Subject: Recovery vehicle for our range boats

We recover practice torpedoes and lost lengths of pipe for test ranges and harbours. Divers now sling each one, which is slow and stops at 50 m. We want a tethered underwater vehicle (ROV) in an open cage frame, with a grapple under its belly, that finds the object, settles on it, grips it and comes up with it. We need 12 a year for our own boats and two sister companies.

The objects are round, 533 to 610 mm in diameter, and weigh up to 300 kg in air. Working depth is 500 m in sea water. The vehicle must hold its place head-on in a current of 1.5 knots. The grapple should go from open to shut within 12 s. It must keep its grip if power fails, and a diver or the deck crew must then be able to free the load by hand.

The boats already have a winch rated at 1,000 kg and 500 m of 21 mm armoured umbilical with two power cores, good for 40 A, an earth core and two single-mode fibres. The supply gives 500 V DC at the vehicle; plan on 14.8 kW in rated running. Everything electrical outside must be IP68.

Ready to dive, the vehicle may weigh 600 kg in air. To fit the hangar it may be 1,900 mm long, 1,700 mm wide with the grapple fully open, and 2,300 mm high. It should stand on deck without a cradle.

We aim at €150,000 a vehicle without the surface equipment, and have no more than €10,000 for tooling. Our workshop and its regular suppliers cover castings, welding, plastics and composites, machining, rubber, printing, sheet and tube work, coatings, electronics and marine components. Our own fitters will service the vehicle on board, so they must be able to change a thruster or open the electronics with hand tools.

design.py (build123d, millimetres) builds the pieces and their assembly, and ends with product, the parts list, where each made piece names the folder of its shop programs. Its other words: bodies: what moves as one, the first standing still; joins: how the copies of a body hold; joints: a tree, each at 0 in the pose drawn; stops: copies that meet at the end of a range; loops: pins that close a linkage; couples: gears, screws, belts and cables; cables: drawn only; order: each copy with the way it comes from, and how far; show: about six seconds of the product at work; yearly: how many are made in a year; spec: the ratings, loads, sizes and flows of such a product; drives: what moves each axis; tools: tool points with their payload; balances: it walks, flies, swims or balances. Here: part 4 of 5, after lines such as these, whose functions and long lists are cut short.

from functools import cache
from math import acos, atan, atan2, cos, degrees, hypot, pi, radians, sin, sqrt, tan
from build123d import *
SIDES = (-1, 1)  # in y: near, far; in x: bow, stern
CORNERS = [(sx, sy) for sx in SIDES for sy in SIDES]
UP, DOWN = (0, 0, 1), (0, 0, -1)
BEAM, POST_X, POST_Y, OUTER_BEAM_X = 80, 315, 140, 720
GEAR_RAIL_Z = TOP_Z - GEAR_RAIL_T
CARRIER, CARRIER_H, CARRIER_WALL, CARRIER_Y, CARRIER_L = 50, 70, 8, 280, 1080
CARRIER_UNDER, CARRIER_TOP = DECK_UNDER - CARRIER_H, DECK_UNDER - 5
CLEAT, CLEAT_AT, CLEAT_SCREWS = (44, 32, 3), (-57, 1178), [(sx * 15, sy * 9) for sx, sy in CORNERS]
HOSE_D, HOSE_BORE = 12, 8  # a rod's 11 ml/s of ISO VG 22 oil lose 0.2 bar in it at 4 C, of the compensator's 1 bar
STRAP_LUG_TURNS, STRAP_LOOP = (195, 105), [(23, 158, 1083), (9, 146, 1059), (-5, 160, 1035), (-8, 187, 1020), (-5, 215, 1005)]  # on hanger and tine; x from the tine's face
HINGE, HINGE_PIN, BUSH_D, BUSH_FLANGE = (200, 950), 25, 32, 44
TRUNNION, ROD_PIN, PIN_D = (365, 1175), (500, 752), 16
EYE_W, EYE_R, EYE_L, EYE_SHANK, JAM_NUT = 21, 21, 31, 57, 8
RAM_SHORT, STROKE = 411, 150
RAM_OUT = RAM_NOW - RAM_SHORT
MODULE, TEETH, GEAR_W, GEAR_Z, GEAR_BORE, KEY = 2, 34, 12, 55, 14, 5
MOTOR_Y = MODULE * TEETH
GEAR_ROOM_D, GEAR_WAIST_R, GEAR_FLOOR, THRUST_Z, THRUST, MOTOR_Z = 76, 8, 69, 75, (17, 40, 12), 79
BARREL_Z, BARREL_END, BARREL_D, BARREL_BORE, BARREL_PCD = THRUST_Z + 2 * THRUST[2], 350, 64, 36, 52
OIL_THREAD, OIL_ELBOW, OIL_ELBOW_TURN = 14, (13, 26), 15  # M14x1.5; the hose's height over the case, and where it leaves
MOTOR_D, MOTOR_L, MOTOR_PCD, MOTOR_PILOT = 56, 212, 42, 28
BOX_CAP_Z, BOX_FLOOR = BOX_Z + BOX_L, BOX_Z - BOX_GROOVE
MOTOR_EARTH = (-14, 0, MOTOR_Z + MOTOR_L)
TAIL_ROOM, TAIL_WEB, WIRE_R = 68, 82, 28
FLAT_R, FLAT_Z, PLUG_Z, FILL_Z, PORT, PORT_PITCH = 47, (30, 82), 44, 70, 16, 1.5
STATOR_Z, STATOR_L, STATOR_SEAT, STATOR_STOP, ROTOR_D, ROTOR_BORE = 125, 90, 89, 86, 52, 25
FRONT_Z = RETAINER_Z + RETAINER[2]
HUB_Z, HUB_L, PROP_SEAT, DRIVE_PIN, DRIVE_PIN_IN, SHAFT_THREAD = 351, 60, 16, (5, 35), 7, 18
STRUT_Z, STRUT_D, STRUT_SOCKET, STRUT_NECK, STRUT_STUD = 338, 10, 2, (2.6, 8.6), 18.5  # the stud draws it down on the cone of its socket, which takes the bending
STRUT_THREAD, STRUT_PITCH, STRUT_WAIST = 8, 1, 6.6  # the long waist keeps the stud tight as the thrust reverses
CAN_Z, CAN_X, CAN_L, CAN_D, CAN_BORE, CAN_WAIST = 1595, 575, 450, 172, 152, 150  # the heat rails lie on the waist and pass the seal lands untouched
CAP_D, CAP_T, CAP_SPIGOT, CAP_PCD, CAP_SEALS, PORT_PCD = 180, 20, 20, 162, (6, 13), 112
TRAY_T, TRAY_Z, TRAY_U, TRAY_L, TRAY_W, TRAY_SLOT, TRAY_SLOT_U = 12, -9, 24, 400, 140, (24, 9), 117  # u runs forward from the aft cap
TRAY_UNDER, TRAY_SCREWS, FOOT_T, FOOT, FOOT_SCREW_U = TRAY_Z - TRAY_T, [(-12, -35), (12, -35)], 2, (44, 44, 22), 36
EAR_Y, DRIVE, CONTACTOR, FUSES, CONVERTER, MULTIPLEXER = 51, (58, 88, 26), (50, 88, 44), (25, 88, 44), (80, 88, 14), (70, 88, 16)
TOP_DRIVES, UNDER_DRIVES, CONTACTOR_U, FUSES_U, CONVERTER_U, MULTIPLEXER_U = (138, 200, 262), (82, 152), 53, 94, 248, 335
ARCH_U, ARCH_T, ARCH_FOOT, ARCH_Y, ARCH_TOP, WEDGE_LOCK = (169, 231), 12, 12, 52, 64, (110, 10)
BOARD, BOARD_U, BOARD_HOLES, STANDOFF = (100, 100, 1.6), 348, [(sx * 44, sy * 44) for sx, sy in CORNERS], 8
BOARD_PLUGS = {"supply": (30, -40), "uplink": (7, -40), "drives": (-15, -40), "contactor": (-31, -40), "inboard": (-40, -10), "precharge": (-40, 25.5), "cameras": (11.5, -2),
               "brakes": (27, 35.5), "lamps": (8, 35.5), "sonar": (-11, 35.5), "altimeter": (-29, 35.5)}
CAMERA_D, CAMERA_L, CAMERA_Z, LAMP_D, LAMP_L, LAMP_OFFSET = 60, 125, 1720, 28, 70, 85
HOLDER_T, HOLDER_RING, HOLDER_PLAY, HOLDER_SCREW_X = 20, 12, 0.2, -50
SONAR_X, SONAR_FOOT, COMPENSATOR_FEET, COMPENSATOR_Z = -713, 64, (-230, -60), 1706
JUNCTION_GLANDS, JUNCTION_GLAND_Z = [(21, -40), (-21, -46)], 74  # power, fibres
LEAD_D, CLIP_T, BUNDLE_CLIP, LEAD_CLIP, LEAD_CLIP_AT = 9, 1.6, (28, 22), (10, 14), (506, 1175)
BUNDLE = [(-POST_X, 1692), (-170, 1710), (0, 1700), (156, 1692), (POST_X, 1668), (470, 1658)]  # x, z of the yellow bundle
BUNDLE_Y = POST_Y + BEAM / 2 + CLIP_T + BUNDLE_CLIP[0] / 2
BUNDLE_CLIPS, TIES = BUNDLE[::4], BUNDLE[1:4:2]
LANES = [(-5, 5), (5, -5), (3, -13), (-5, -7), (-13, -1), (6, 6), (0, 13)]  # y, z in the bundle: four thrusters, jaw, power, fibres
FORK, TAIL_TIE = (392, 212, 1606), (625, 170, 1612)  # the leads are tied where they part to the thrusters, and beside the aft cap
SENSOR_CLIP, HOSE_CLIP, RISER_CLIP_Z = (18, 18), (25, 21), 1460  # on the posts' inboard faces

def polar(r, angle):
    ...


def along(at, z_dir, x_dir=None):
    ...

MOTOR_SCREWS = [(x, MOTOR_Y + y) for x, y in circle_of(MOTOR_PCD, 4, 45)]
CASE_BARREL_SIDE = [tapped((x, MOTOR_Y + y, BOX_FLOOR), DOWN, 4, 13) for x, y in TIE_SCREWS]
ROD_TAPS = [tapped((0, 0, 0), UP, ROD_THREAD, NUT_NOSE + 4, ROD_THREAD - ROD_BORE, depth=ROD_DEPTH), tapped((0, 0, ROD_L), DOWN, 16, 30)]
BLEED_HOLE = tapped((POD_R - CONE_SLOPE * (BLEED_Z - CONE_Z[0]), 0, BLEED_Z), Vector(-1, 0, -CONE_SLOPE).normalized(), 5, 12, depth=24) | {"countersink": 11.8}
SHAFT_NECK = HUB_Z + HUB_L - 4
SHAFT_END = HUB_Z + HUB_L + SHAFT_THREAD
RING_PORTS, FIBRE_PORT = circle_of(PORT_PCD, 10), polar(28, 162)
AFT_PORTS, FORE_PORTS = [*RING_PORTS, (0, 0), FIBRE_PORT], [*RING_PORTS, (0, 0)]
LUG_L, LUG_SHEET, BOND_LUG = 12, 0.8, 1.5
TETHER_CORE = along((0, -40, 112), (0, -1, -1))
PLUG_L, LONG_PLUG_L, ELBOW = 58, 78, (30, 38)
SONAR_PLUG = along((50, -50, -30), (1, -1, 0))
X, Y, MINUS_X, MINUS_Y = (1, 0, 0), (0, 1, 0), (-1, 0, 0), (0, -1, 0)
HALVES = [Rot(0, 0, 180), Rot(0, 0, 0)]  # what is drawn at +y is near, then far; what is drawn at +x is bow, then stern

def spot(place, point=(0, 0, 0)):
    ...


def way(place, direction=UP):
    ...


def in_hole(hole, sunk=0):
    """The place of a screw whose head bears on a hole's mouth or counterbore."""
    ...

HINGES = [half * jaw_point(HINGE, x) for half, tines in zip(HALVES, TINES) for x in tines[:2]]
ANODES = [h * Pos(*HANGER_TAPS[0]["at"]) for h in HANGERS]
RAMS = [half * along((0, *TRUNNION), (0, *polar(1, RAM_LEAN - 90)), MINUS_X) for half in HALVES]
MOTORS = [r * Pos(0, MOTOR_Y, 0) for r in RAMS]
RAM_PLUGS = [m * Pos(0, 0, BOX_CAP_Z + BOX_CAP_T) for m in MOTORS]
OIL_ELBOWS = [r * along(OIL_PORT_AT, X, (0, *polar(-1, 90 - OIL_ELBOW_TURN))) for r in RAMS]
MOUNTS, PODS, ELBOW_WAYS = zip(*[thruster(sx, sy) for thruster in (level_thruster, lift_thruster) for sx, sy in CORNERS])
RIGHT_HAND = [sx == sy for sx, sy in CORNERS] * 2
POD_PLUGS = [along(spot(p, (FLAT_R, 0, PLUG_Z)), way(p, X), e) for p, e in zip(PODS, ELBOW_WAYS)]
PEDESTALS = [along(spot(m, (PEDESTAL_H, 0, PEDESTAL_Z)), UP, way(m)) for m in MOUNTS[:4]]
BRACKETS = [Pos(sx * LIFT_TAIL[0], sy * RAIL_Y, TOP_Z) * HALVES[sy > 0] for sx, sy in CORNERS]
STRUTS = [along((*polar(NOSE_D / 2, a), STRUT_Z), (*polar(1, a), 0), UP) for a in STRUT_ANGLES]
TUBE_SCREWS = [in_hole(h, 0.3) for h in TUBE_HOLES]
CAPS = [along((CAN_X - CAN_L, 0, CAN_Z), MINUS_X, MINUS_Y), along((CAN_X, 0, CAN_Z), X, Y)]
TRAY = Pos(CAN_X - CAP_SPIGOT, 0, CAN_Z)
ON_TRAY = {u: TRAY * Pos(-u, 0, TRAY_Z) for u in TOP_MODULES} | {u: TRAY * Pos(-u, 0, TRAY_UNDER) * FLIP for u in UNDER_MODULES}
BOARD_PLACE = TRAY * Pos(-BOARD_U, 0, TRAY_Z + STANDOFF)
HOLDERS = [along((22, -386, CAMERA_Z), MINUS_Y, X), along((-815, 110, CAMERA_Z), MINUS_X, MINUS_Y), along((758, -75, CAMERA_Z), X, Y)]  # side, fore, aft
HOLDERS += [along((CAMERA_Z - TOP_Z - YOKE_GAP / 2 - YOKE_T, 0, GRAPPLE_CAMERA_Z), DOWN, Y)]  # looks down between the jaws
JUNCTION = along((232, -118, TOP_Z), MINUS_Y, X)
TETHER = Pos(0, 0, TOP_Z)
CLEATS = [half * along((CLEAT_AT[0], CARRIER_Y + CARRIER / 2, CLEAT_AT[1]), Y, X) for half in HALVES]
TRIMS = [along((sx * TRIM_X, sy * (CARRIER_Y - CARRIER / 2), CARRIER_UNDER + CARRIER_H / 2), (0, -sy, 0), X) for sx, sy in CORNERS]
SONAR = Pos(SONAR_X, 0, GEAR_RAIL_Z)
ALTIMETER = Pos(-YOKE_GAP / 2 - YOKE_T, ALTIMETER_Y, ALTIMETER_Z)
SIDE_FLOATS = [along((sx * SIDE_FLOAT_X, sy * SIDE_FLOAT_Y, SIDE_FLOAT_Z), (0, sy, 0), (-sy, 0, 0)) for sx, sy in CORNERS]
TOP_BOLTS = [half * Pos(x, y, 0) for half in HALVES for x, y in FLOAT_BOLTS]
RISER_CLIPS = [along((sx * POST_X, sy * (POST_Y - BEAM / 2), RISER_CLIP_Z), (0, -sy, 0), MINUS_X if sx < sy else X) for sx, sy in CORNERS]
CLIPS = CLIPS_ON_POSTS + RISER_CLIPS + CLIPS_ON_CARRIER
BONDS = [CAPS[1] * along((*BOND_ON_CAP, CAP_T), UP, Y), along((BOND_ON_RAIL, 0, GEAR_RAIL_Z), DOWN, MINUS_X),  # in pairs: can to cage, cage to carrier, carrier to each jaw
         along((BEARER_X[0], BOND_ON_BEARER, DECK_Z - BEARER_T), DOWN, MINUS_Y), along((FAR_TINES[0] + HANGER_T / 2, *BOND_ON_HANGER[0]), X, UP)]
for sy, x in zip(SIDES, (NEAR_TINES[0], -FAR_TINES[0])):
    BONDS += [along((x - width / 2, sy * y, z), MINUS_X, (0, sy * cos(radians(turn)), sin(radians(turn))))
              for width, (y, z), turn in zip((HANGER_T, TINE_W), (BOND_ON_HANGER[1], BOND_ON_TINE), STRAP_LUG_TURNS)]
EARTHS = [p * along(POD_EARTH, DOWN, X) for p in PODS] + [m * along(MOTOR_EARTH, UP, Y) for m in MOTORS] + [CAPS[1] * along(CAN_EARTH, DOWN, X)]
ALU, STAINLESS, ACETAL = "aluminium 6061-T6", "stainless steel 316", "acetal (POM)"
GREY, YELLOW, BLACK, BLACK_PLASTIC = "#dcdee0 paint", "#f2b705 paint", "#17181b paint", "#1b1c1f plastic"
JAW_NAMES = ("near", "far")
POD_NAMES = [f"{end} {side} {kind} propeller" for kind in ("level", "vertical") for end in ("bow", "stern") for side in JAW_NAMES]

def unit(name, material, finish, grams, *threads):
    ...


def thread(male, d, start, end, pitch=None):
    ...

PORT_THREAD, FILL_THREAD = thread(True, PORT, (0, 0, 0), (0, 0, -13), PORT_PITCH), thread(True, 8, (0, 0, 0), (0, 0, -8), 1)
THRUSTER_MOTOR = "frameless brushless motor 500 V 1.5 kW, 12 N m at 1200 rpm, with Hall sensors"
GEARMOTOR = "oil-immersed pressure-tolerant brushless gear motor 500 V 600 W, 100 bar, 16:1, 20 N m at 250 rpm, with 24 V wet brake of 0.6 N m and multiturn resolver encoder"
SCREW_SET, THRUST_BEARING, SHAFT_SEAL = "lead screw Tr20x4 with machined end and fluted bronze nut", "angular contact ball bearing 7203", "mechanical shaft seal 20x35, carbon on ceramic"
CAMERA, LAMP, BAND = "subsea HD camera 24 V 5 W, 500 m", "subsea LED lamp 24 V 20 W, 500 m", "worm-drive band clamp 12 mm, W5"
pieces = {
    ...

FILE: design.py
    "Gear key": unit("parallel key DIN 6885 5x5x14", "steel C45", "steel", 3),
    "Gearmotor": unit(GEARMOTOR, "steel C45", "steel", 2300, *[thread(False, 5, (x, y - MOTOR_Y, MOTOR_Z), (x, y - MOTOR_Y, MOTOR_Z + 10)) for x, y in MOTOR_SCREWS],
                      thread(False, 4, MOTOR_EARTH, (*MOTOR_EARTH[:2], MOTOR_EARTH[2] - 9))),
    "Gearmotor shaft": unit(GEARMOTOR, "steel C45", "steel", 70, thread(False, 5, (0, 0, GEAR_Z + 0.5), (0, 0, GEAR_Z + 13))),
    "Rod end": unit("rod end M16 with 16 mm polymer-lined eye", STAINLESS, "blackened steel", 240, thread(True, 16, (0, 0, -EYE_R), (0, 0, -EYE_SHANK))),
    "Wiper": unit("rod wiper 30x40x7", "rubber NBR", "black rubber", 5),
    "Actuator connector": unit("subsea bulkhead connector M16x1.5 with plug, 12 poles, 600 V 10 A", STAINLESS, BLACK_PLASTIC, 120, PORT_THREAD),
    "Stator": unit(THRUSTER_MOTOR, "electrical steel M270-35A", "copper", 2700), "Rotor": unit(THRUSTER_MOTOR, "steel C45", "steel", 1100),
    "Seal head": unit(SHAFT_SEAL, STAINLESS, "stainless steel", 45), "Seal seat": unit(SHAFT_SEAL, STAINLESS, "white plastic", 20),
    "Bladder": unit("rolling diaphragm 62, stroke 20, at mid-stroke", "rubber NBR", "black rubber", 12),
    "Bladder spring": unit("conical compression spring 47/24, wire 2.5, 52 free, 72 N at 21 mm", STAINLESS, "stainless steel", 25),
    "Circlip": unit("retaining clip DIN 471 20x1.2", "spring steel", "blackened steel", 1.3) | {"flexible": True},
    "Thruster connector": unit("subsea bulkhead connector M16x1.5 with elbow plug, 10 poles, 600 V 10 A", STAINLESS, BLACK_PLASTIC, 110, PORT_THREAD),
    "Test plug": unit("screw plug DIN 908 M8x1 with bonded seal", STAINLESS, "stainless steel", 7, FILL_THREAD),
    "Fill valve": unit("oil fill nipple M8x1 with check valve, bonded seal and sealing cap", STAINLESS, "blackened steel", 12, FILL_THREAD),
    "Bleed screw": unit("self-sealing countersunk screw M5x10 with O-ring under its head", STAINLESS, "stainless steel", 2, thread(True, 5, (0, 0, -3.1), (0, 0, -10))),
    **{name: unit(BAND, STAINLESS, "stainless steel", grams) | {"flexible": True} for name, grams in (("Pedestal band", 45), ("Bracket band", 45), ("Can band", 65))},
    "Can connector": unit("subsea bulkhead connector M16x1.5 with plug, 600 V, up to 40 A", STAINLESS, BLACK_PLASTIC, 90, PORT_THREAD),
    "Fibre connector": unit("subsea optical bulkhead connector M16x1.5 with plug, two single-mode fibres", STAINLESS, BLACK_PLASTIC, 90, PORT_THREAD),
    "Depth gauge": unit("pressure sensor 60 bar M16x1.5, 24 V", STAINLESS, "stainless steel", 60, PORT_THREAD),
    "Contactor": unit("DC contactor 750 V 50 A with 40 A fuse, 4-20 mA Hall current sensor and bus terminals, 24 V coil", "PBT-GF30 V0", BLACK_PLASTIC, 380),
    "Fuse block": unit("fuse block 750 V DC with five 12 A fuses and one of 2 A, 10x38", "PBT-GF30 V0", BLACK_PLASTIC, 140),
    "Precharge unit": unit("precharge relay 750 V DC with 330 ohm 300 J resistor, thermal fuse and isolated 4-20 mA voltage output, 24 V coil", ALU, "aluminium", 110),
    "Wedge lock": unit("three-part wedge lock 110 x 10 x 10, 1 mm of travel, 1.5 kN", ALU, "aluminium", 30),
    "Standoff": unit("hexagon standoff M3x8, male and female", "brass C360", "brass", 1.5, thread(True, 3, (0, 0, 0), (0, 0, -6)), thread(False, 3, (0, 0, STANDOFF), (0, 0, 2))),
    "Motor drive": unit("two-axis brushless drive 500 V, 2 x 6 A, RS-485", ALU, "aluminium", 240),
    "Converter": unit("DC converter 500 V to 24 V 250 W", ALU, "aluminium", 220),
    "Multiplexer": unit("fibre multiplexer for video, Ethernet and RS-485, 24 V 8 W", ALU, "aluminium", 150),
    "Camera": unit(CAMERA, ALU, BLACK, 520), "Camera window": unit(CAMERA, "glass", "#2b3446 plastic", 15),
    "Lamp": unit(LAMP, ALU, BLACK, 90), "Lamp window": unit(LAMP, "glass", "#e9d9a0 plastic", 4),
    "Sonar": unit("scanning sonar 24 V 10 W, 500 m", ALU, BLACK, 1900),
    "Compensator": unit(f"oil compensator 0.5 l, 1 bar, with ring feet, fill valve and two hose tails of {HOSE_BORE} mm bore", ACETAL, "#55585d plastic", 1500,
                        *[thread(False, 8, (x, 0, GEAR_RAIL_Z - COMPENSATOR_Z), (x, 0, GEAR_RAIL_Z - COMPENSATOR_Z - 15)) for x in COMPENSATOR_FEET]),
    "Junction box": unit("umbilical junction box with socket, 600 V 40 A and two fibres", ALU, BLACK, 700),
    "Tether termination": unit("armour termination for a 21 mm umbilical, 50 kN, with bend restrictor", STAINLESS, BLACK_PLASTIC, 2300),
    "Trim weight": unit("epoxy-coated lead block 185 x 60 x 22", "lead", BLACK, 2600),
    "Trim washer": unit("large washer ISO 7093 M8", STAINLESS, "stainless steel", 6),
    "Hose cleat": unit(f"four-hole saddle cleat for {HOSE_D} mm hose", STAINLESS, "stainless steel", 38),
    "Bonding lug": unit("ring terminal M6 with toothed ring", STAINLESS, "stainless steel", 2),
    "Leak probe": unit("adhesive leak probe, 5 V", "PA6", BLACK_PLASTIC, 1),
    "Earth lug": unit("ring terminal M4 with toothed ring", "brass C260", "brass", 0.6),
    "Tie seal": unit("bonded seal M4, 4.1x7x1", STAINLESS, "stainless steel", 0.2),
    "Bearing spring": unit("wave spring for a 32 mm bearing, 2.5 free, 40 N at 1 mm", "stainless spring steel 301", "stainless steel", 1),
    "Bundle clip": unit("rubber-lined P-clip 28 mm", STAINLESS, "black rubber", 12), "Lead clip": unit("rubber-lined P-clip 10 mm", STAINLESS, "black rubber", 6),
    "Sensor clip": unit("rubber-lined P-clip 18 mm", STAINLESS, "black rubber", 9), "Hose clip": unit("rubber-lined P-clip 25 mm", STAINLESS, "black rubber", 11),
    "Altimeter": unit("altimeter with heading sensor 24 V 3 W, 500 m", ACETAL, BLACK_PLASTIC, 1200),
}
pieces["Gear case"]["threads"] = [thread(False, 4, h["at"], (*h["at"][:2], BOX_FLOOR - h["tap_depth"])) for h in CASE_BARREL_SIDE]
pieces["Rod"]["threads"] = [thread(False, h["tap"], h["at"], spot(in_hole(h, h["tap_depth"])), h.get("pitch")) for h in ROD_TAPS]
pieces["Duct strut"]["threads"] = [thread(True, STRUT_THREAD, (0, 0, -STRUT_NECK[1]), (0, 0, -STRUT_STUD), STRUT_PITCH)]
pieces["Thruster nose"]["threads"] = [thread(False, STRUT_THREAD, spot(s, (0, 0, -STRUT_NECK[0])), spot(s, (0, 0, -STRUT_STUD - 0.5)), STRUT_PITCH) for s in STRUTS]
pieces["Thruster shaft"]["threads"] = [thread(True, 12, (0, 0, SHAFT_NECK + 3.5), (0, 0, SHAFT_END))]
pieces["Cone nut"]["threads"] = [thread(False, 12, (0, 0, 0), (0, 0, SHAFT_THREAD + 1))]


def some(name, k=0, count=1):
    """The k-th set of so many copies."""
    return [f"{name}-{k * count + i + 1}" for i in range(count)]


def one(name, k=0):
    return f"{name}-{k + 1}"


def put(names, direction=None, travel=None, **more):
    return {"put": [names] if isinstance(names, str) else names, **({"from": direction, "travel": travel} if direction else {}), **more}


def group(name, *steps):
    return {"group": name, "steps": list(steps)}


def bonding(*lugs):
    return [put(one(name, k), way(BONDS[k]), 20) for k in lugs for name in ("Bonding lug", "Bonding screw")]


def joined(kind, first, others):
    return [[first, other, kind] for other in others]


bodies, joins, joints, stops, loops, couples, drives, order = {"frame": []}, [], [], [], [], [], [], []

# Every thread that has no locking nut or locking screw is set with thread-locking compound, rod ends, lead nuts and struts too; it isn't listed as a join
# The cage: TIG fillet and butt welds
for k, (sx, sy) in enumerate(CORNERS):
    end, side = sx > 0, sy > 0
    joins += joined("weld", one("Corner rail", k), [one("Side rail", side), one("End rail", end)])
    joins += joined("weld", one("Side rail", side), [one("Top beam", end), one("Top beam", 2 + end), one("Guard post", k), one("Bracket pad", k)])
    joins += joined("weld", one("Top beam", end), [one("Top tie", side), one("Main post", k)])
    joins += joined("weld", one("Deck beam", end), [one("Deck tie", side), one("Deck sleeve", k), one("Main post", k)])
    joins += joined("weld", one("Guard ring", end), [one("Guard post", k), one("Deck bearer", 2 * end + side)])
    for cheek in some("Bracket cheek", k, 2):
        joins += joined("weld", cheek, [one("Bracket pad", k), *some("Bracket step", k, 2)])
joins += [["Guard ring-1", "Guard ring-2", "weld"], *([one("Guard ring", k), one("Deck beam", k), "weld"] for k in range(2))]
joins += [[lug, tie, "weld"] for lug in some("Lift lug", 0, 2) for tie in some("Top tie", 0, 2)] + joined("weld", "Equipment rail-1", some("Top beam", 0, 4))
joins += [[tab, beam, "weld"] for tab, beam in zip(some("Sensor tab", 0, 4), ("Side rail-1", "End rail-1", "Top beam-4", "Top tie-1"))]
for k, bracket in enumerate(BRACKETS):
    first, second = some("Bracket cheek", k, 2)
    order.append(group(f"bracket {k + 1}", put(first), put(some("Bracket step", k, 2), way(bracket, X), 40), put(second, way(bracket, X), 40), put(one("Bracket pad", k), UP, 20)))
order += [
    group("top frame", put("Top beam-1"), put(some("Top tie", 0, 2), UP, 60), put(some("Lift lug", 0, 2), UP, 80), put("Top beam-2", X, 60), put("Side rail-1", MINUS_Y, 60),
          put(some("Top beam", 1, 2), UP, 60), put("Side rail-2", Y, 60), put(some("Corner rail", 0, 4), UP, 60), put(some("End rail", 0, 2), UP, 60),
          put("Equipment rail-1", DOWN, 30), put(some("Sensor tab", 0, 4), DOWN, 30), *[put(f"@bracket {k + 1}", DOWN, 30) for k in range(4)]),
    put("Deck beam-1"), put(some("Deck tie", 0, 2), UP, 60), put("Deck beam-2", X, 60), put(some("Deck sleeve", 0, 4), UP, 50),
    put("Guard ring-1", MINUS_X, 400), put("Guard ring-2", X, 400),
    put(some("Deck bearer", 0, 4), UP, 50), put(some("Main post", 0, 4), UP, 50), put(some("Guard post", 0, 4), UP, 50), put("@top frame", UP, 150),
    put("Tether termination-1", UP, 270), put(some("Tether shim", 0, 2), UP, 270),
    put(some("Tether bolt", 0, 2), MINUS_X, 120), put(some("Tether washer", 0, 2), X, 45), put(some("Tether nut", 0, 2), X, 45),
]

# Deck plates with their pedestals
for end in range(2):
    order += [group(f"pedestal {k + 1}", put(one("Pedestal", k)), put(one("Cradle peg", k), UP, 30), put(some("Cross dowel", k, 2), way(PEDESTALS[k], Y), 80)) for k in (2 * end, 2 * end + 1)]
    order += [group(f"deck {end + 1}", put(one("Deck plate", end)), put(f"@pedestal {2 * end + 1}", UP, 30), put(f"@pedestal {2 * end + 2}", UP, 30), put(some("Pedestal screw", end, 4), DOWN, 50)),
              put(f"@deck {end + 1}", path=[(0, 0, 30), (SIDES[end] * 520, 0, 0)]), put(some("Deck screw", end, 6), UP, 30)]
joins += [[peg, block, "press"] for peg, block in zip(some("Cradle peg", 0, 6), some("Pedestal", 0, 4) + some("Can saddle", 0, 2))]

# The carrier
for beam in some("Carrier beam", 0, 2):
    joins += joined("weld", beam, some("Hanger", 0, 4) + some("Yoke", 0, 2))
joins += [[one(name, k), one("Carrier beam", sy > 0), "weld"] for name in ("Float plate", "Carrier sleeve") for k, (sx, sy) in enumerate(CORNERS)]
joins += [["Yoke tab-1", "Yoke-1", "weld"]]
joins += [[one("Gusset", k), other, "weld"] for k in range(4) for other in (one("Hanger", k), one("Carrier beam", k // 2))]
order += [group("carrier", put("Carrier beam-1"), put(some("Hanger", 0, 4), DOWN, 90), put(some("Yoke", 0, 2), DOWN, 90), put("Carrier beam-2", UP, 90),
                put(some("Carrier sleeve", 0, 4), UP, 90), put(some("Gusset", 0, 4), DOWN, 90), put(some("Float plate", 0, 4), DOWN, 90), put("Yoke tab-1", MINUS_X, 20),
                *[put(one("Hinge bush", 2 * k + i), way(h, (0, 0, s)), 20) for k, h in enumerate(HINGES) for i, s in enumerate(SIDES)],
                *[step for k, a in enumerate(ANODES) for step in (put(one("Anode", k), way(a), 20), put(one("Anode screw", k), way(a), 40))],
                *[put(some(name, k, count), way(t), 60) for k, t in enumerate(TRIMS) for name, count in (("Trim weight", 1), ("Trim washer", 2), ("Trim screw", 2))],
                put("Altimeter-1", MINUS_X, 40), put(some("Altimeter screw", 0, 4), MINUS_X, 25), *bonding(3, 4, 6)),
          put("@carrier", DOWN, 100), put(some("Carrier washer", 1, 4), DOWN, 20), put(some("Carrier bolt", 0, 4), DOWN, 190),
          *[put(one(name, k), path=[(0, 0, 70), (0, sy * 200, 0)]) for name in ("Carrier washer", "Carrier nut") for k, (sx, sy) in enumerate(CORNERS)]]

# Jaws and their actuators
JAW_OPEN, JAW_SHUT, RAM_SWING, ROD_FORCE = 8, 35, [-5.2, 21.2], 10000  # tines and ribs clamp rounds of 410 to 1070: a 533 torpedo at 25 degrees, a 610 pipe at 21

for k, (name, half, ram) in enumerate(zip(JAW_NAMES, HALVES, RAMS)):
    tubes, ribs, panels = some(("Near tube", "Far tube")[k], 0, 3), some("Rib plate", k, 2), some("Rib panel", k, 2)
    plates, right, left = some("Inner tine", k, 4) + some("Outer tine", k, 4), way(half, X), way(half, MINUS_X)
    webs = some("Rod web", k, 2)
    joins += joined("weld", tubes[1], webs)
    steps = [put(ribs[0]), put(tubes, right, 900), put(webs, right, 850), put(ribs[1], right, 800), put(panels, way(half, Y), 120)]
    for plate in ribs:
        joins += joined("weld", plate, tubes + panels)
    for i in range(4):
        twins, rungs, outward = plates[2 * i:2 * i + 2][::1 if i % 2 else -1], some("Rung", 4 * k + i, 4), (left, right)[i % 2]
        steps += [put(twins[0], outward, 560), put(rungs, outward, 30), put(twins[1], outward, 560)]
        for plate in twins:
            joins += joined("weld", plate, tubes + rungs)
    order += [group(f"{name} jaw", *steps), put(f"@{name} jaw", DOWN, 150), put(some("Hinge shim", k, 4), DOWN, 70),
              put(some("Hinge pin", k, 2), left, 110), put(some("Hinge pin shim", k, 2), right, 35), put(some("Hinge washer", k, 2), right, 35), put(some("Hinge nut", k, 2), right, 35)]
    for i in (2 * k, 2 * k + 1):
        joins += joined("press", one("Hanger", i), some("Hinge bush", i, 2))

    part = lambda piece: one(piece, k)
    out, back = way(ram), way(ram, DOWN)
    (screw_gear, motor_gear), (screw_key, motor_key) = some("Spur gear", k, 2), some("Gear key", k, 2)
    outers, inners = some("Thrust bearing outer", k, 2), some("Thrust bearing inner", k, 2)
    order += [
        group(f"{name} gland", put(part("Rod gland")), put(part("Rod seal"), out, 25), put(part("Wiper"), out, 15), put(part("Gland seal"), back, 65)),
        group(f"{name} barrel", put(part("Barrel")), put(part("Barrel seal"), back, 15)),
        group(f"{name} screw", put([part("Lead screw"), part("Lead nut")]), put([outers[1], inners[1]], back, 60), put([outers[0], inners[0]], back, 50), put(screw_key, way(ram, X), 10),
              put(part("Rod"), out, 140)),
        group(f"{name} motor", put([part("Gearmotor"), part("Gearmotor shaft")]), put(motor_key, way(ram, Y), 10), put(one("Earth lug", 8 + k), out, 15), put(one("Earth screw", 8 + k), out, 15)),
        group(f"{name} lid", put(part("Case lid")), put(part("Trunnion bush"), way(ram, X), 35), put(part("Hand drive seal"), out, 15), put(part("Lid gasket"), out, 10)),
        group(f"{name} hand drive", put(part("Hand drive")), put(some("Hand drive dowel", k, 2), out, 15)),
        group(f"{name} eye", put(part("Rod end")), put(part("Jam nut"), back, 40)),
        group(f"{name} cap", put(part("Box cap")), put(part("Actuator connector"), out, 20), put(one("Box gasket", 2 * k + 1), back, 15)),
        group(f"{name} actuator", put(part("Gear case")), put(f"@{name} screw", out, 80), put(f"@{name} barrel", out, 330), put(some("Barrel screw", k, 4), back, 70),
              put(f"@{name} gland", out, 130), put(some("Gland washer", k, 4), out, 15), put(some("Gland screw", k, 4), out, 40), put(f"@{name} eye", out, 35),
              put(f"@{name} motor", out, 70), put(some("Motor screw", k, 4), back, 50), put(screw_gear, back, 40), put(part("Screw nut"), back, 20),
              put(motor_gear, back, 40), put(part("Motor shaft washer"), back, 20), put(part("Motor shaft screw"), back, 30),
              put(f"@{name} hand drive", back, 20), put(some("Hand drive screw", k, 2), back, 35), put(f"@{name} lid", back, 25), put(some("Lid screw", k, 6), back, 35),
              put(one("Box gasket", 2 * k), out, 205), put(part("Motor box"), out, 205), put(f"@{name} cap", out, 80),
              put(some("Tie rod", k, 4), out, 245), put(some("Tie seal", k, 4), out, 20), put(some("Tie nut", k, 4), out, 20), put(part("Oil elbow"), way(ram, X), 15)),
        put(f"@{name} actuator", way(ram, Y), 250), put(part("Trunnion pin"), left, 80),
        put(part("Trunnion shim"), right, 30), put(part("Trunnion washer"), right, 30), put(part("Trunnion nut"), right, 30),
        put(some("Rod spacer", k, 2), way(ram, Y), 150), put(part("Rod pin"), left, 190),
        put(part("Rod pin shim"), right, 25), put(part("Rod pin washer"), right, 25), put(part("Rod pin clip"), UP, 60),
        put(part("Hose cleat"), way(half, Y), 20), put(some("Cleat washer", k, 4), way(half, Y), 15), put(some("Cleat screw", k, 4), way(half, Y), 20),
    ]
    joins += [[part("Rod pin clip"), part("Rod pin"), "clamp"], [part("Trunnion bush"), part("Case lid"), "press"], [part("Wiper"), part("Rod gland"), "press"]]
    joins += [[part("Hand drive seal"), part("Case lid"), "press"], *joined("press", part("Hand drive"), some("Hand drive dowel", k, 2))]
    bodies[f"{name} jaw"] = [*tubes, *ribs, *webs, *panels, *plates, *some("Rung", k, 16), *(c for n in ("Hinge pin", "Hinge pin shim", "Hinge washer", "Hinge nut", "Rod spacer") for c in some(n, k, 2)),
                             *some("Hinge shim", k, 4), *map(part, ("Rod pin", "Rod pin shim", "Rod pin washer", "Rod pin clip")), one("Bonding lug", 5 + 2 * k), one("Bonding screw", 5 + 2 * k)]
    bodies[f"{name} actuator"] = [*map(part, ("Gear case", "Case lid", "Trunnion bush", "Lid gasket", "Oil elbow", "Gearmotor", "Barrel", "Barrel seal", "Rod gland", "Gland seal", "Rod seal",
                                              "Wiper", "Hand drive seal", "Motor box", "Box cap", "Actuator connector")), *outers, one("Earth lug", 8 + k), one("Earth screw", 8 + k), *some("Lid screw", k, 6), *some("Box gasket", k, 2),
                                  *(c for n in ("Motor screw", "Barrel screw", "Gland washer", "Gland screw", "Tie rod", "Tie seal", "Tie nut") for c in some(n, k, 4))]
    bodies[f"{name} rod"] = [*map(part, ("Rod", "Lead nut", "Rod end", "Jam nut"))]
    bodies[f"{name} screw"] = [part("Lead screw"), part("Screw nut"), screw_gear, screw_key, *inners]
    bodies[f"{name} motor"] = [*map(part, ("Gearmotor shaft", "Motor shaft washer", "Motor shaft screw", "Hand drive")), motor_gear, motor_key,
                               *some("Hand drive dowel", k, 2), *some("Hand drive screw", k, 2)]
    joints += [
        {"name": f"{name} jaw", "type": "hinge", "on": "frame", "moves": f"{name} jaw", "at": spot(half, (0, *HINGE)), "axis": left, "range": [-JAW_OPEN, JAW_SHUT]},
        {"name": f"{name} trunnion", "type": "hinge", "on": "frame", "moves": f"{name} actuator", "at": spot(ram), "axis": left, "range": RAM_SWING},
        {"name": f"{name} rod", "type": "slide", "on": f"{name} actuator", "moves": f"{name} rod", "at": spot(ram, (0, 0, BARREL_END)), "axis": out, "range": [-RAM_OUT, STROKE - RAM_OUT]},
        {"name": f"{name} screw", "type": "hinge", "on": f"{name} actuator", "moves": f"{name} screw", "at": spot(ram, (0, 0, THRUST_Z)), "axis": out},
        {"name": f"{name} motor", "type": "hinge", "on": f"{name} actuator", "moves": f"{name} motor", "at": spot(ram, (0, MOTOR_Y, MOTOR_Z)), "axis": out},
    ]
    stops += [{"joint": f"{name} rod", "at": -RAM_OUT, "between": [part("Lead nut"), part("Lead screw")]},
              {"joint": f"{name} rod", "at": STROKE - RAM_OUT, "between": [part("Lead nut"), part("Barrel")]}]
    loops.append({"between": [f"{name} rod", f"{name} jaw"], "at": spot(half, (0, *ROD_PIN)), "axis": left})
    couples += [{"follows": f"{name} screw", "drive": f"{name} rod", "ratio": -360 / 4, "between": [part("Lead screw"), part("Lead nut")], "unit": True},
                {"follows": f"{name} motor", "drive": f"{name} screw", "ratio": -1, "between": [motor_gear, screw_gear]}]
    # 20 N m through spur gears of 0.95 and a Tr20x4 screw of 0.38 push 11.3 kN; 250 rpm give 16 mm/s. A 610 pipe of 300 kg asks 6 kN in air
    drives.append({"joint": f"{name} rod", "by": [part("Gearmotor"), part("Gearmotor shaft")], "rated": ROD_FORCE, "peak": 14000, "speed": 16, "brake": True})

# The can and the sensors
can_steps = [put("Tray-1"), put(some("Standoff", 0, 4), UP, 15), put(some("Heat rail", 0, 2), DOWN, 15), put(some("Heat rail screw", 0, 10), UP, 30),
             put(["Contactor-1", "Fuse block-1", *some("Motor drive", 0, 3)], UP, 20), put(some("Module screw", 0, 10), UP, 15),
             put(some("Tray arch", 0, 2), UP, 40), put(some("Arch screw", 0, 4), DOWN, 35), put("Wedge lock-1", UP, 15), put(some("Wedge screw", 0, 2), UP, 25),
             put(["Motor drive-4", "Motor drive-5", "Precharge unit-1", "Converter-1", "Multiplexer-1"], DOWN, 20), put(some("Module screw", 1, 10), DOWN, 15),
             put("Control board-1", UP, 15), put(some("Board screw", 0, 4), UP, 15)]
joins += [["Leak probe-1", "Fore cap-1", "glue"]]
order += [
    group("tray", *can_steps),
    group("fore cap", put("Fore cap-1"), put("Leak probe-1", X, 15), put(some("Can seal", 0, 2), X, 25), put([*some("Can connector", 0, 10), "Depth gauge-1"], MINUS_X, 20)),
    group("can", put("Aft cap-1"), put("Earth lug-11", MINUS_X, 15), put("Earth screw-11", MINUS_X, 15), *bonding(0),
          put(some("Can seal", 1, 2), MINUS_X, 25), put("Fibre connector-1", X, 20), put(some("Can connector", 0, 21)[10:], X, 20),
          put("Tray foot-1", MINUS_X, 15), put(some("Tray screw", 0, 2), MINUS_X, 15), put("@tray", UP, 20), put(some("Tray screw", 1, 2), DOWN, 15),
          put("Can tube-1", MINUS_X, 440), put(some("Cap screw", 1, 6), X, 40), put("@fore cap", MINUS_X, 150), put(some("Cap screw", 0, 6), MINUS_X, 40), put("Test plug-1", MINUS_X, 70)),
    *[group(f"saddle {k + 1}", put(one("Can saddle", k)), put(one("Cradle peg", 4 + k), DOWN, 30), put(one("Cross dowel", 8 + k), Y, 80)) for k in range(2)],
    put("@saddle 1", DOWN, 30), put("@saddle 2", DOWN, 30), put(some("Saddle screw", 0, 2), UP, 55),
    put("Compensator-1", path=[(0, 0, -80), (60, 0, 0), (0, -500, 0)]), put(some("Compensator screw", 0, 2), UP, 35),
    put("Sonar-1", DOWN, 30), put(some("Sonar screw", 0, 2), DOWN, 230),
    put("Junction box-1", MINUS_Y, 30), put(some("Junction screw", 0, 2), MINUS_Y, 75),
]
for k in range(2):
    joins += joined("clamp", one("Can band", k), ["Can tube-1", one("Can saddle", k)])
for k, holder in enumerate(HOLDERS):
    order += [group(f"camera {k + 1}", put(one("Camera holder", k)), put([one("Camera", k), one("Camera window", k)], way(holder), 130), put([one("Lamp", k), one("Lamp window", k)], way(holder), 80),
                    put(one("Holder set screw", 2 * k), way(holder, MINUS_Y), 15), put(one("Holder set screw", 2 * k + 1), way(holder, MINUS_X), 15)),
              put(f"@camera {k + 1}", way(holder), 130), put(some("Holder washer", k, 2), way(holder), 20), put(some("Holder screw", k, 2), way(holder), 40)]

# Thrusters
for k, (name, pod) in enumerate(zip(POD_NAMES, PODS)):
    part = lambda piece: one(piece, k)
    ahead, astern, side = way(pod), way(pod, DOWN), way(pod, X)
    screw = one("Right propeller" if RIGHT_HAND[k] else "Left propeller", RIGHT_HAND[:k].count(RIGHT_HAND[k]))
    outers, inners, (tail_seal, nose_seal) = some("Front bearing outer", k, 2), some("Front bearing inner", k, 2), some("Thruster seal", k, 2)
    tube_screws = [put(c, way(pod * p), 20) for c, p in zip(some("Tube screw", k, 6), TUBE_SCREWS)]
    order += [
        group(f"shaft {k + 1}", put(part("Thruster shaft")), put([outers[0], inners[0]], ahead, 200), put([outers[1], inners[1]], ahead, 190), put(part("Circlip"), ahead, 175),
              put(part("Seal head"), ahead, 175)),
        group(f"stator {k + 1}", put(part("Thruster tube")), put(part("Stator"), astern, 150)),
        group(f"tail {k + 1}", put(part("Thruster tail")), put(part("Earth lug"), astern, 60), put(part("Earth screw"), astern, 70), put(part("Piston stop"), astern, 70),
              put(part("Bearing spring"), ahead, 15), put(tail_seal, ahead, 15), put([part("Thruster connector"), part("Fill valve")], side, 20)),
        group(f"thruster {k + 1}", put(part("Thruster nose")), put(part("Seal seat"), astern, 70), put(nose_seal, astern, 15), put(f"@shaft {k + 1}", astern, 205),
              put(part("Bearing retainer"), astern, 145), put(some("Retainer screw", k, 3), astern, 20), put(part("Rotor"), astern, 125),
              # the rear bearing is pressed home by its inner ring, with the shaft's other end on the anvil; the tail then slides over it
              put([part("Rear bearing outer"), part("Rear bearing inner")], astern, 15),
              put(f"@stator {k + 1}", astern, 165), *tube_screws[3:], put(f"@tail {k + 1}", astern, 30), *tube_screws[:3], put(part("Bladder"), astern, 10),
              put(part("Bladder piston"), astern, 15), put(part("Bladder spring"), astern, 15), put(part("Thruster dome"), astern, 30), put(some("Dome screw", k, 4), astern, 40),
              put(part("Bleed screw"), way(pod * in_hole(BLEED_HOLE)), 20), put(part("Drive pin"), side, 35), put(screw, ahead, 85), put(part("Cone nut"), ahead, 25), put(part("Cone nut lock"), side, 20),
              put(part("Duct"), ahead, 140), *[put(c, way(pod * s), 145) for c, s in zip(some("Duct strut", k, 4), STRUTS)]),
    ]
    if k < 4:
        bands, cradle = some("Pedestal band", k, 2), [one("Pedestal", k)]
        order.append(put(f"@thruster {k + 1}", path=[(0, 0, 75), (CORNERS[k][0] * 560, 0, 0)]))
    else:
        bands, cradle = some("Bracket band", k - 4, 2), some("Bracket cheek", k - 4, 2)
        order.append(put(f"@thruster {k + 1}", path=[way(MOUNTS[k], (-3, 0, 0)), way(pod, (0, 0, 350))]))
    order.append(put(bands, in_place="threaded"))
    for band in bands:
        joins += joined("clamp", band, [part("Thruster tube"), *cradle])
    joins += [[part("Stator"), part("Thruster tube"), "glue"], [part("Rotor"), part("Thruster shaft"), "glue"], [part("Seal seat"), part("Thruster nose"), "press"],
              [part("Piston stop"), part("Thruster tail"), "press"], [part("Circlip"), part("Thruster shaft"), "clamp"],
              *joined("press", part("Thruster shaft"), [part("Drive pin"), part("Seal head"), part("Rear bearing inner"), *inners])]
    bodies[name] = [*map(part, ("Thruster shaft", "Rotor", "Rear bearing inner", "Circlip", "Seal head", "Drive pin", "Cone nut", "Cone nut lock")), *inners, screw]
    joints.append({"name": name, "type": "hinge", "on": "frame", "moves": name, "at": spot(pod, (0, 0, FRONT_Z)), "axis": ahead})
    drives.append({"joint": name, "by": [part("Stator"), part("Rotor")], "rated": 12, "peak": 20, "speed": 7200})

# The can goes in and out over the stern, past the thrusters; then the clips, the bonding straps and the floats
order += [put("@can", path=[(0, 0, -6), (850, 0, 0)]), put(some("Can band", 0, 2), in_place="threaded")]
for k, (clip, place) in enumerate(zip([*some("Bundle clip", 0, 4), "Sensor clip-1", "Hose clip-1", *some("Lead clip", 0, 4)], CLIPS)):
    between_ducts = [way(place, (0, 0, POST_Y - BEAM / 2)), (2 * place.position.X, 0, 0)]
    order += [put(copy, path=between_ducts) if place in RISER_CLIPS else put(copy, way(place), travel) for copy, travel in ((clip, 20), (one("Clip screw", k), 45))]
order += bonding(1, 2, 5, 7)
order += [put("Base float-1", UP, 260), put("Base float-2", UP, 260), put(["Bow float-1", "Stern float-1"], UP, 150),
          put(some("Float washer", 0, 8), UP, 60), put(some("Float bolt", 0, 8), UP, 300)]
order += [put(one("Float nut", k), path=[(0, 0, -30), (0, 300 if bolt.position.Y > 0 else -300, 0)]) for k, bolt in enumerate(TOP_BOLTS)]
for k, place in enumerate(SIDE_FLOATS):
    order += [put(one("Side float", k), way(place), 60), put(one("Side float washer", k), way(place), 40), put(one("Side float screw", k), way(place), 240),
              put(one("Side float nut", k), path=[way(place, (0, 0, -23)), (CORNERS[k][0] * 450, 0, 0)])]


def cable(d, colour, start, points, end, body="frame"):
    """From one plug through points on a body to another; an end is (body, point, way out of its plug)."""
    line = [Vector(p) for p in (start[1], *points, end[1])]
    middle = [[body, tuple(p), tuple(((b - p).normalized() + (p - a).normalized()).normalized())] for a, p, b in zip(line, line[1:], line[2:])]
    return {"d": d, "finish": f"{colour} rubber", "through": [list(start), *middle, [end[0], end[1], tuple(-Vector(end[2]))]]}


def plug(place, point, direction=UP, body="frame"):
    return body, spot(place, point), way(place, direction)


def can_plug(cap, port):
    return plug(CAPS[cap], (*port, CAP_T + PLUG_L))


def inside_can(cap, port):
    return plug(CAPS[cap], (*port, CAP_T - 13), DOWN)


def on_module(u, size, x, y):
    return plug(ON_TRAY[u], (x, y, size[2]))


def on_board(name, shift=0):
    return plug(BOARD_PLACE, (BOARD_PLUGS[name][0] + shift, BOARD_PLUGS[name][1], BOARD[2]))


def in_can(*points):
    """Points as (distance from the aft cap, y, height over the can's axis)."""
    return [spot(TRAY, (-u, y, z)) for u, y, z in points]


def service_loop(y, z, plug_name):
    """Slack over the board, which lets the fore cap come 180 off with its leads plugged in."""
    x, to_y = BOARD_PLUGS[plug_name]
    return in_can((TRAY_L + 6, y, z + 4), (380, 0.7 * y, 40 + z / 4), (280, 0.6 * y, 44 + z / 4), (256, 0.5 * y + to_y / 4, 37 + z / 8), (280, 0.3 * y + to_y / 2, 29), (BOARD_U - x - 16, to_y, 28))


def round_tray(y):
    """From under the tray up round its fore end."""
    return in_can((TRAY_L - 10, y, -40), (TRAY_L + 5, y, TRAY_UNDER), (TRAY_L + 5, y, 4), (TRAY_L - 10, y, 23))


def down_slot(side, shift):
    """From over the tray down through one of its slots."""
    return in_can(*[(TRAY_SLOT_U + shift, side * y, z) for y, z in ((EAR_Y + 1, 4), (EAR_Y, TRAY_Z), (EAR_Y, TRAY_UNDER), (EAR_Y - 1, -43))])


def riser(k, clip, dx=0, dz=0):
    """Up through the clip on the k-th post."""
    x, y, z = spot(RISER_CLIPS[k], (clip[1] + dx, 0, CLIP_T + clip[0] / 2 + dz))
    return [(x, y, z + rise) for rise in (-22, -8, 8, 22)]


def lane(side, n, first):
    """The n-th lead of the bundle, from that point of it to the tie beside the aft cap."""
    dy, dz = LANES[n]
    return [(x, side * (y + dy), z + dz) for x, y, z in [(x, BUNDLE_Y, z) for x, z in BUNDLE[first:]] + [TAIL_TIE]]


def lashing(at, axis, radius):
    """Two turns of cord round a bundle."""
    place, turns = along(at, axis), [(a / 72 - 5, *polar(1, a)) for a in range(0, 721, 90)]
    return {"d": 4, "finish": "black rubber", "through": [["frame", spot(place, (radius * c, radius * s, z)), way(place, (-s, c, 0))] for z, c, s in turns]}


# Supply: 500 V DC at the vehicle, 40 A, from the surface cabinet through 500 m of umbilical with two cores of 10 mm2 (1.75 ohm); the cabinet makes up their drop and
#   gives 570 V at most. The armour ends in the termination; the core goes on to the junction box, and through the aft cap's centre connector to the 40 A fuse and
#   the contactor. The two fibres take a lead and an optical connector of their own to the multiplexer.
# 500 V bus: the contactor feeds five two-axis drives, each through a 12 A fuse and 1.5 mm2. Each thruster draws 3.3 A (peak 5 A), each gearmotor 1.4 A (peak 1.8 A).
#   All at their rating draw 29.7 A. The board reads the contactor's current sensor and scales the thrusters' commands to keep the whole under 36 A, which lets
#   any four run at their peak with the other four at their rating (33.7 A).
#   A thruster's yellow lead has 3 phases, 5 cores for the Hall sensors and earth; an actuator's 3 phases, 6 for the encoder, 2 for the brake and earth.
#   The encoders are geared resolvers, which run in oil at any depth and need no homing; the drives halt the rods 1 mm short of their stops, and at once if a signal is lost.
# Precharge: a relay and 330 ohm lie across the contactor and fill the drives' 1 mF with 1.5 A at most (125 J). The board closes the contactor once the unit reads under
#   20 V across it, after about 1.1 s, which leaves 11 A of inrush; if that takes 2 s, it opens the relay and reports a fault.
# 24 V, 10 A: the converter, fed ahead of the contactor through a 2 A fuse, supplies the multiplexer and the control board (6 A). The board switches the coils of contactor
#   (0.2 A) and precharge relay (0.05 A), both brakes (0.4 A each) and four lamps (0.8 A each), and feeds four cameras (0.2 A each), sonar and altimeter.
#   Each of these twelve loads outside the can has its own fuse on the board; the multiplexer takes only the cameras' video.
# 5 V, 0.1 A: the board's own regulator, for controller, line drivers, leak probe and the depth gauge's converter (25 mm a step); 3.3 V, 5 mA for the attitude sensor.
# Data: the drives' RS-485 runs from the board along the three top drives, down through the tray's slot and on to the two under it. Sonar and altimeter, which also
#   gives the heading, each have their own pair to the multiplexer. The green leads outside the can are sensor leads, not earth wires.
# Earth: the 500 V floats, and the surface cabinet watches its insulation. The umbilical's earth core ends on a lug in the aft cap; a core of each yellow lead
#   takes it on to a lug in each thruster and on each gear motor. Straps of 6 mm2 bond can, cage, carrier and jaws, which earths them and lets the anodes guard all.
#   Lug seats, threads and screw seats are left bare. The cores inside a lead are not drawn
# Stop: the console's button cuts the 500 V at the surface. A lost link or a leak makes the board drop the contactor and the brakes; the jaws then keep their grip,
#   until a diver or the deck crew winds them open by the hand drives. The rod pins, free of load, can then be drawn by their puller threads.
cables = []
YELLOW_LEAD, GREEN_LEAD = "#e8cf1c", "#3f9b3a"
HOSE_WAYS = [[(57, -160, 1100), (54, -50, 1096), (0, 32, 1097), (-90, 56, 1112), (-195, 64, 1145), (-254, 68, 1195), (-268, 70, 1266), (-314, 76, 1335), *riser(1, HOSE_CLIP, 0, 6),
              (-346, 72, 1545), (-378, 56, 1615), (-388, 30, 1672), (-356, -6, 1703)],  # the near hose crosses by the yokes' window
             [(-64, 205, 1108), (-105, 130, 1118), (-195, 90, 1147), (-254, 83, 1195), (-268, 85, 1266), (-314, 90, 1335), *riser(1, HOSE_CLIP, 0, -6),
              (-340, 87, 1550), (-356, 70, 1615), (-364, 46, 1668), (-342, 22, 1700)]]
for k, sy in enumerate(SIDES):
    side = lambda points: [(x, sy * y, z) for x, y, z in points]
    fork = lambda sx, shift: (sx * (FORK[0] + shift * LEAD_D / 2), *FORK[1:])
    ports = [AFT_PORTS[i] for i in ((3, 4, 5, 6, 7), (2, 1, 0, 9, 8))[k]]
    lead_clip = (LEAD_CLIP_AT[0] + LEAD_CLIP[1], CARRIER_Y - CARRIER / 2 - CLIP_T - LEAD_CLIP[0] / 2)
    pod_plug = lambda i: plug(POD_PLUGS[i], (ELBOW[1], 0, ELBOW[0]), X)
    leads = [
        (pod_plug(4 + k), side([fork(-1, 1), (-368, 195, 1668)]), 0),
        (pod_plug(k), side([(-335, 258, 1400), (-378, 228, 1500), fork(-1, -1), (-362, 204, 1658)]), 0),
        (pod_plug(6 + k), side([fork(1, 1), (400, 203, 1632), (426, 191, 1649)]), -1),
        (pod_plug(2 + k), side([(335, 258, 1400), (398, 226, 1490), (402, 213, 1560), fork(1, -1), (370, 199, 1629), (391, 165, 1679), (443, 173, 1678)]), -1),
        # the jaw's lead is clipped to the post, and too short to reach the level thruster's intake
        (plug(RAM_PLUGS[k], (0, 0, LONG_PLUG_L), body=f"{JAW_NAMES[k]} actuator"),
         side([(45, 612, 730), (183, 660, 694), (345, 622, 742), (423, 560, 833), (470, 440, 948), (500, 300, 965), (515, 255, 1050),
               *[(*lead_clip, LEAD_CLIP_AT[1] + dz) for dz in (-25, 0, 10)], (526, 212, 1212), (530, 150, 1226), (530, 120, 1275), (515, 100, 1342), (455, 92, 1388), (365, 91, 1402)])
         + riser(2 + k, LEAD_CLIP) + side([(350, 91, 1520), (378, 100, 1548), (400, 145, 1606), (432, 176, 1648)]), -1),
    ]
    for n, ((start, points, first), (y, z)) in enumerate(zip(leads, ports)):
        cables.append(cable(LEAD_D, YELLOW_LEAD, start, points + lane(sy, n, first) + side([(685, 138 - 3 * n, 1606 - 9 * n), (706, abs(y) + 40, CAN_Z + 0.9 * z)]), can_plug(1, (y, z))))
    x, y, z = spot(CLEATS[k], (0, 0, HOSE_D / 2 + 0.2))
    bend = 3 * HOSE_D + 2  # the hose arches over into its cleat, which gives it slack for the actuator's swing, and turns in under the beam
    arch = [(x, y + sy * (bend + out), z + CLEAT[1] / 2 + 1 + rise) for out, rise in (polar(bend, a) for a in (35, 70, 107, 143, 180))]
    turn = [(x, y + sy * (out - bend), CARRIER_UNDER - 5 + rise) for out, rise in (polar(bend, a) for a in (0, -45, -90))]
    cables.append(cable(HOSE_D, "black", plug(OIL_ELBOWS[k], (OIL_ELBOW[1], 0, OIL_ELBOW[0]), X, f"{JAW_NAMES[k]} actuator"), [*arch, (x, y, z + 8), (x, y, z - 18), *turn, *HOSE_WAYS[k]],
                        ("frame", (sum(COMPENSATOR_FEET) / 2 - 150, sy * 14, COMPENSATOR_Z), MINUS_X)))
    cables += [lashing((x, sy * BUNDLE_Y, z), X, 14) for x, z in TIES] + [lashing(*side([fork(sx, 0)]), (-sx, 0, 3), 11) for sx in SIDES]
    cables += [lashing(at, axis, 20) for at, axis in zip(side([(BUNDLE[-1][0], BUNDLE_Y, BUNDLE[-1][1]), TAIL_TIE]), (X, (4, -sy, -1)))]
    # inside the can: each lead goes on to its drive
    drive_ways = [([(120, 17, 48), (ARCH_U[0], 17, 43), (ARCH_U[1] + 14, 17, 41)], on_module(TOP_DRIVES[2], DRIVE, 0, sy * 17)),
                  ([(32, 44, 43), (110, 38, 45), (ARCH_U[0], 32, 37), (186, 32, 35)], on_module(TOP_DRIVES[1], DRIVE, 0, sy * 32)),
                  ([(TOP_DRIVES[0] - 18, 62, 3)], plug(ON_TRAY[TOP_DRIVES[0]], (0, sy * DRIVE[1] / 2, 17), (0, sy, 0))),
                  ([(44, 33, -55), (68, 28, -62)], on_module(UNDER_DRIVES[0], DRIVE, 0, -sy * 28)),
                  ([(55, 10, -62), (138, 10, -64)], on_module(UNDER_DRIVES[1], DRIVE, 0, -sy * 10))]
    cables += [cable(4, "black", inside_can(1, port), in_can((8, *port), *side(points)), end) for port, (points, end) in zip(ports, drive_ways)]
# inside each thruster and actuator: from the connector to the windings, and the earth wire to its lug
on_lug = lambda k, body="frame": plug(EARTHS[k], (LUG_L, 0, 1.5), X, body)
cables += [cable(4, "black", plug(p, (FLAT_R - 13, 0, PLUG_Z), MINUS_X), [spot(p, q) for q in ((17, -8, 46), (0, -17, 51), (-20, -11, 61), (-WIRE_R, 0, 80), (-WIRE_R, 0, 95))], plug(p, (-WIRE_R - 2, 0, STATOR_Z - 12), DOWN))
           for p in PODS]
cables += [cable(1.5, "green", plug(p, (FLAT_R - 13, 4, PLUG_Z), MINUS_X), [spot(p, q) for q in ((22, 8, 50), (21, 18, 68))], on_lug(k)) for k, p in enumerate(PODS)]
for k, (name, p, m) in enumerate(zip(JAW_NAMES, RAM_PLUGS, MOTORS)):
    body, coil = f"{name} actuator", lambda radius: [spot(m, (*polar(radius, a), BOX_CAP_Z + 3 - a / 50)) for a in range(0, 451, 90)]
    cables += [cable(4, "black", plug(p, (0, 0, -13), DOWN, body), [spot(m, (6, -9, BOX_CAP_Z + 3)), *coil(17), spot(m, (-7, 7, BOX_CAP_Z - 8))], plug(m, (0, 0, MOTOR_Z + MOTOR_L), UP, body), body),
               cable(1.5, "green", plug(p, (0, -5, -13), DOWN, body), [spot(m, (8, -15, BOX_CAP_Z + 4)), *coil(20), spot(m, (-11, 21, BOX_CAP_Z - 13))], on_lug(8 + k, body), body)]
cables.append(cable(2.5, "green", inside_can(1, (0, 5.3)), in_can((2, 0, 5.3), (14, 12, 12), (12, 26, 26)), on_lug(10)))

# bonding straps, the umbilical's core, and the junction box's two leads
on_bond = lambda k, body="frame": plug(BONDS[k], (BOND_LUG * LUG_L, 0, BOND_LUG * 1.5), X, body)
cables += [cable(4, "black", on_bond(0), [(604, 0, 1730)], on_bond(1)), cable(4, "black", on_bond(2), [(392, 24, 1232), (425, 3, 1230), (456, 0, 1226)], on_bond(3))]
for k, (name, sy) in enumerate(zip(JAW_NAMES, SIDES)):
    x = spot(BONDS[5 + 2 * k])[0]
    cables.append(cable(4, "black", on_bond(4 + 2 * k), [(x + dx, sy * y, z) for dx, y, z in STRAP_LOOP], on_bond(5 + 2 * k, f"{name} jaw")))
power, fibres = (plug(JUNCTION, (*at, JUNCTION_GLAND_Z)) for at in JUNCTION_GLANDS)
cables += [
    cable(14, "black", plug(TETHER * TETHER_CORE, (0, 0, 0)), [(0, -68, 1825), (3, -76, 1762), (45, -108, 1717), (115, -141, 1709)], plug(JUNCTION, (-57, -56, 27), MINUS_X)),
    cable(11, YELLOW_LEAD, power, [(274, -226, 1708), (330, -220, 1678), *lane(-1, 5, -1), (700, -135, 1610), (724, -45, 1597)], can_plug(1, (0, 0))),
    cable(7, YELLOW_LEAD, fibres, [(232, -220, 1704), (315, -216, 1682), *lane(-1, 6, -1), (692, -135, 1620), (714, -62, 1608)], can_plug(1, FIBRE_PORT)),
]

camera_plug = lambda k: plug(HOLDERS[k], (0, 0, 27 - CAMERA_L), DOWN)
lamp_plug = lambda k: plug(HOLDERS[k], (-LAMP_OFFSET, 0, HOLDER_T - LAMP_L), DOWN)
up_post = lambda dx, dz: [(-256 + dx, -82 + dz, 1222), (-264 + dx, -84 + dz, 1266), (-286 + dx, -86 + dz, 1315), *riser(0, SENSOR_CLIP, dx, dz), (-296 + dx, -80 + dz, 1570)]
SENSOR_LEADS = [  # in the order of the fore cap's ports
    (lamp_plug(0), [(-60, -250, 1722), (-60, -150, 1680), (-20, -75, 1610)]),
    (lamp_plug(3), [(-85, -85, 1060), (-190, -86, 1160), *up_post(-4, -4), (-250, -58, 1640), (-80, -46, 1640)]),
    (plug(SONAR * SONAR_PLUG, (0, 0, 0)), [(-625, -72, 1712), (-540, -85, 1682), (-440, -120, 1674), (-392, -168, 1686), (-356, -199, 1694), (-POST_X, -BUNDLE_Y - 5, 1698), (-290, -BUNDLE_Y - 5, 1704),
                                           (-233, -198, 1734), (-170, -BUNDLE_Y - 5, 1717), (-117, -186, 1720), (-84, -125, 1695), (-50, -40, 1655)]),
    (lamp_plug(1), [(-640, 170, 1700), (-520, 90, 1665), (-400, 15, 1660), (-230, 5, 1660), (-80, 12, 1656)]),
    (lamp_plug(2), [(640, -150, 1722), (520, -85, 1715), (315, -70, 1715), (100, -60, 1715), (20, -55, 1690), (-25, 0, 1640), (0, 40, 1630)]),
    (plug(ALTIMETER, (-31, 25, 0), Y), [(-90, -75, 1188), (-195, -72, 1192), *up_post(4, 4), (-250, -30, 1635), (-110, 30, 1625)]),
    (camera_plug(1), [(-620, 100, 1690), (-500, 50, 1650), (-400, 25, 1648), (-230, 18, 1650), (-80, 30, 1630), (-35, 42, 1575)]),
    (camera_plug(0), [(10, -225, 1724), (-20, -140, 1705), (-62, -50, 1635), (-45, 6, 1565)]),
    (camera_plug(3), [(-95, -12, 1095), (-195, -62, 1168), *up_post(-4, 4), (-250, -44, 1636), (-105, -30, 1628), (-55, -20, 1558)]),
    (camera_plug(2), [(590, -65, 1712), (315, -55, 1705), (100, -48, 1702), (10, -48, 1672), (-38, -44, 1610), (-10, -45, 1567)]),
]
cables += [cable(7, GREEN_LEAD, start, points, can_plug(0, port)) for (start, points), port in zip(SENSOR_LEADS, FORE_PORTS)]
for (x, z), target in zip(FORE_PORTS[:6] + FORE_PORTS[10:], (("lamps", -7), ("lamps", -3.5), ("sonar", 0), ("lamps", 3.5), ("lamps", 7), ("altimeter", 0), ("inboard", 3.5))):
    cables.append(cable(2, "black", inside_can(0, (x, z)), service_loop(-x, z, target[0]), on_board(*target)))
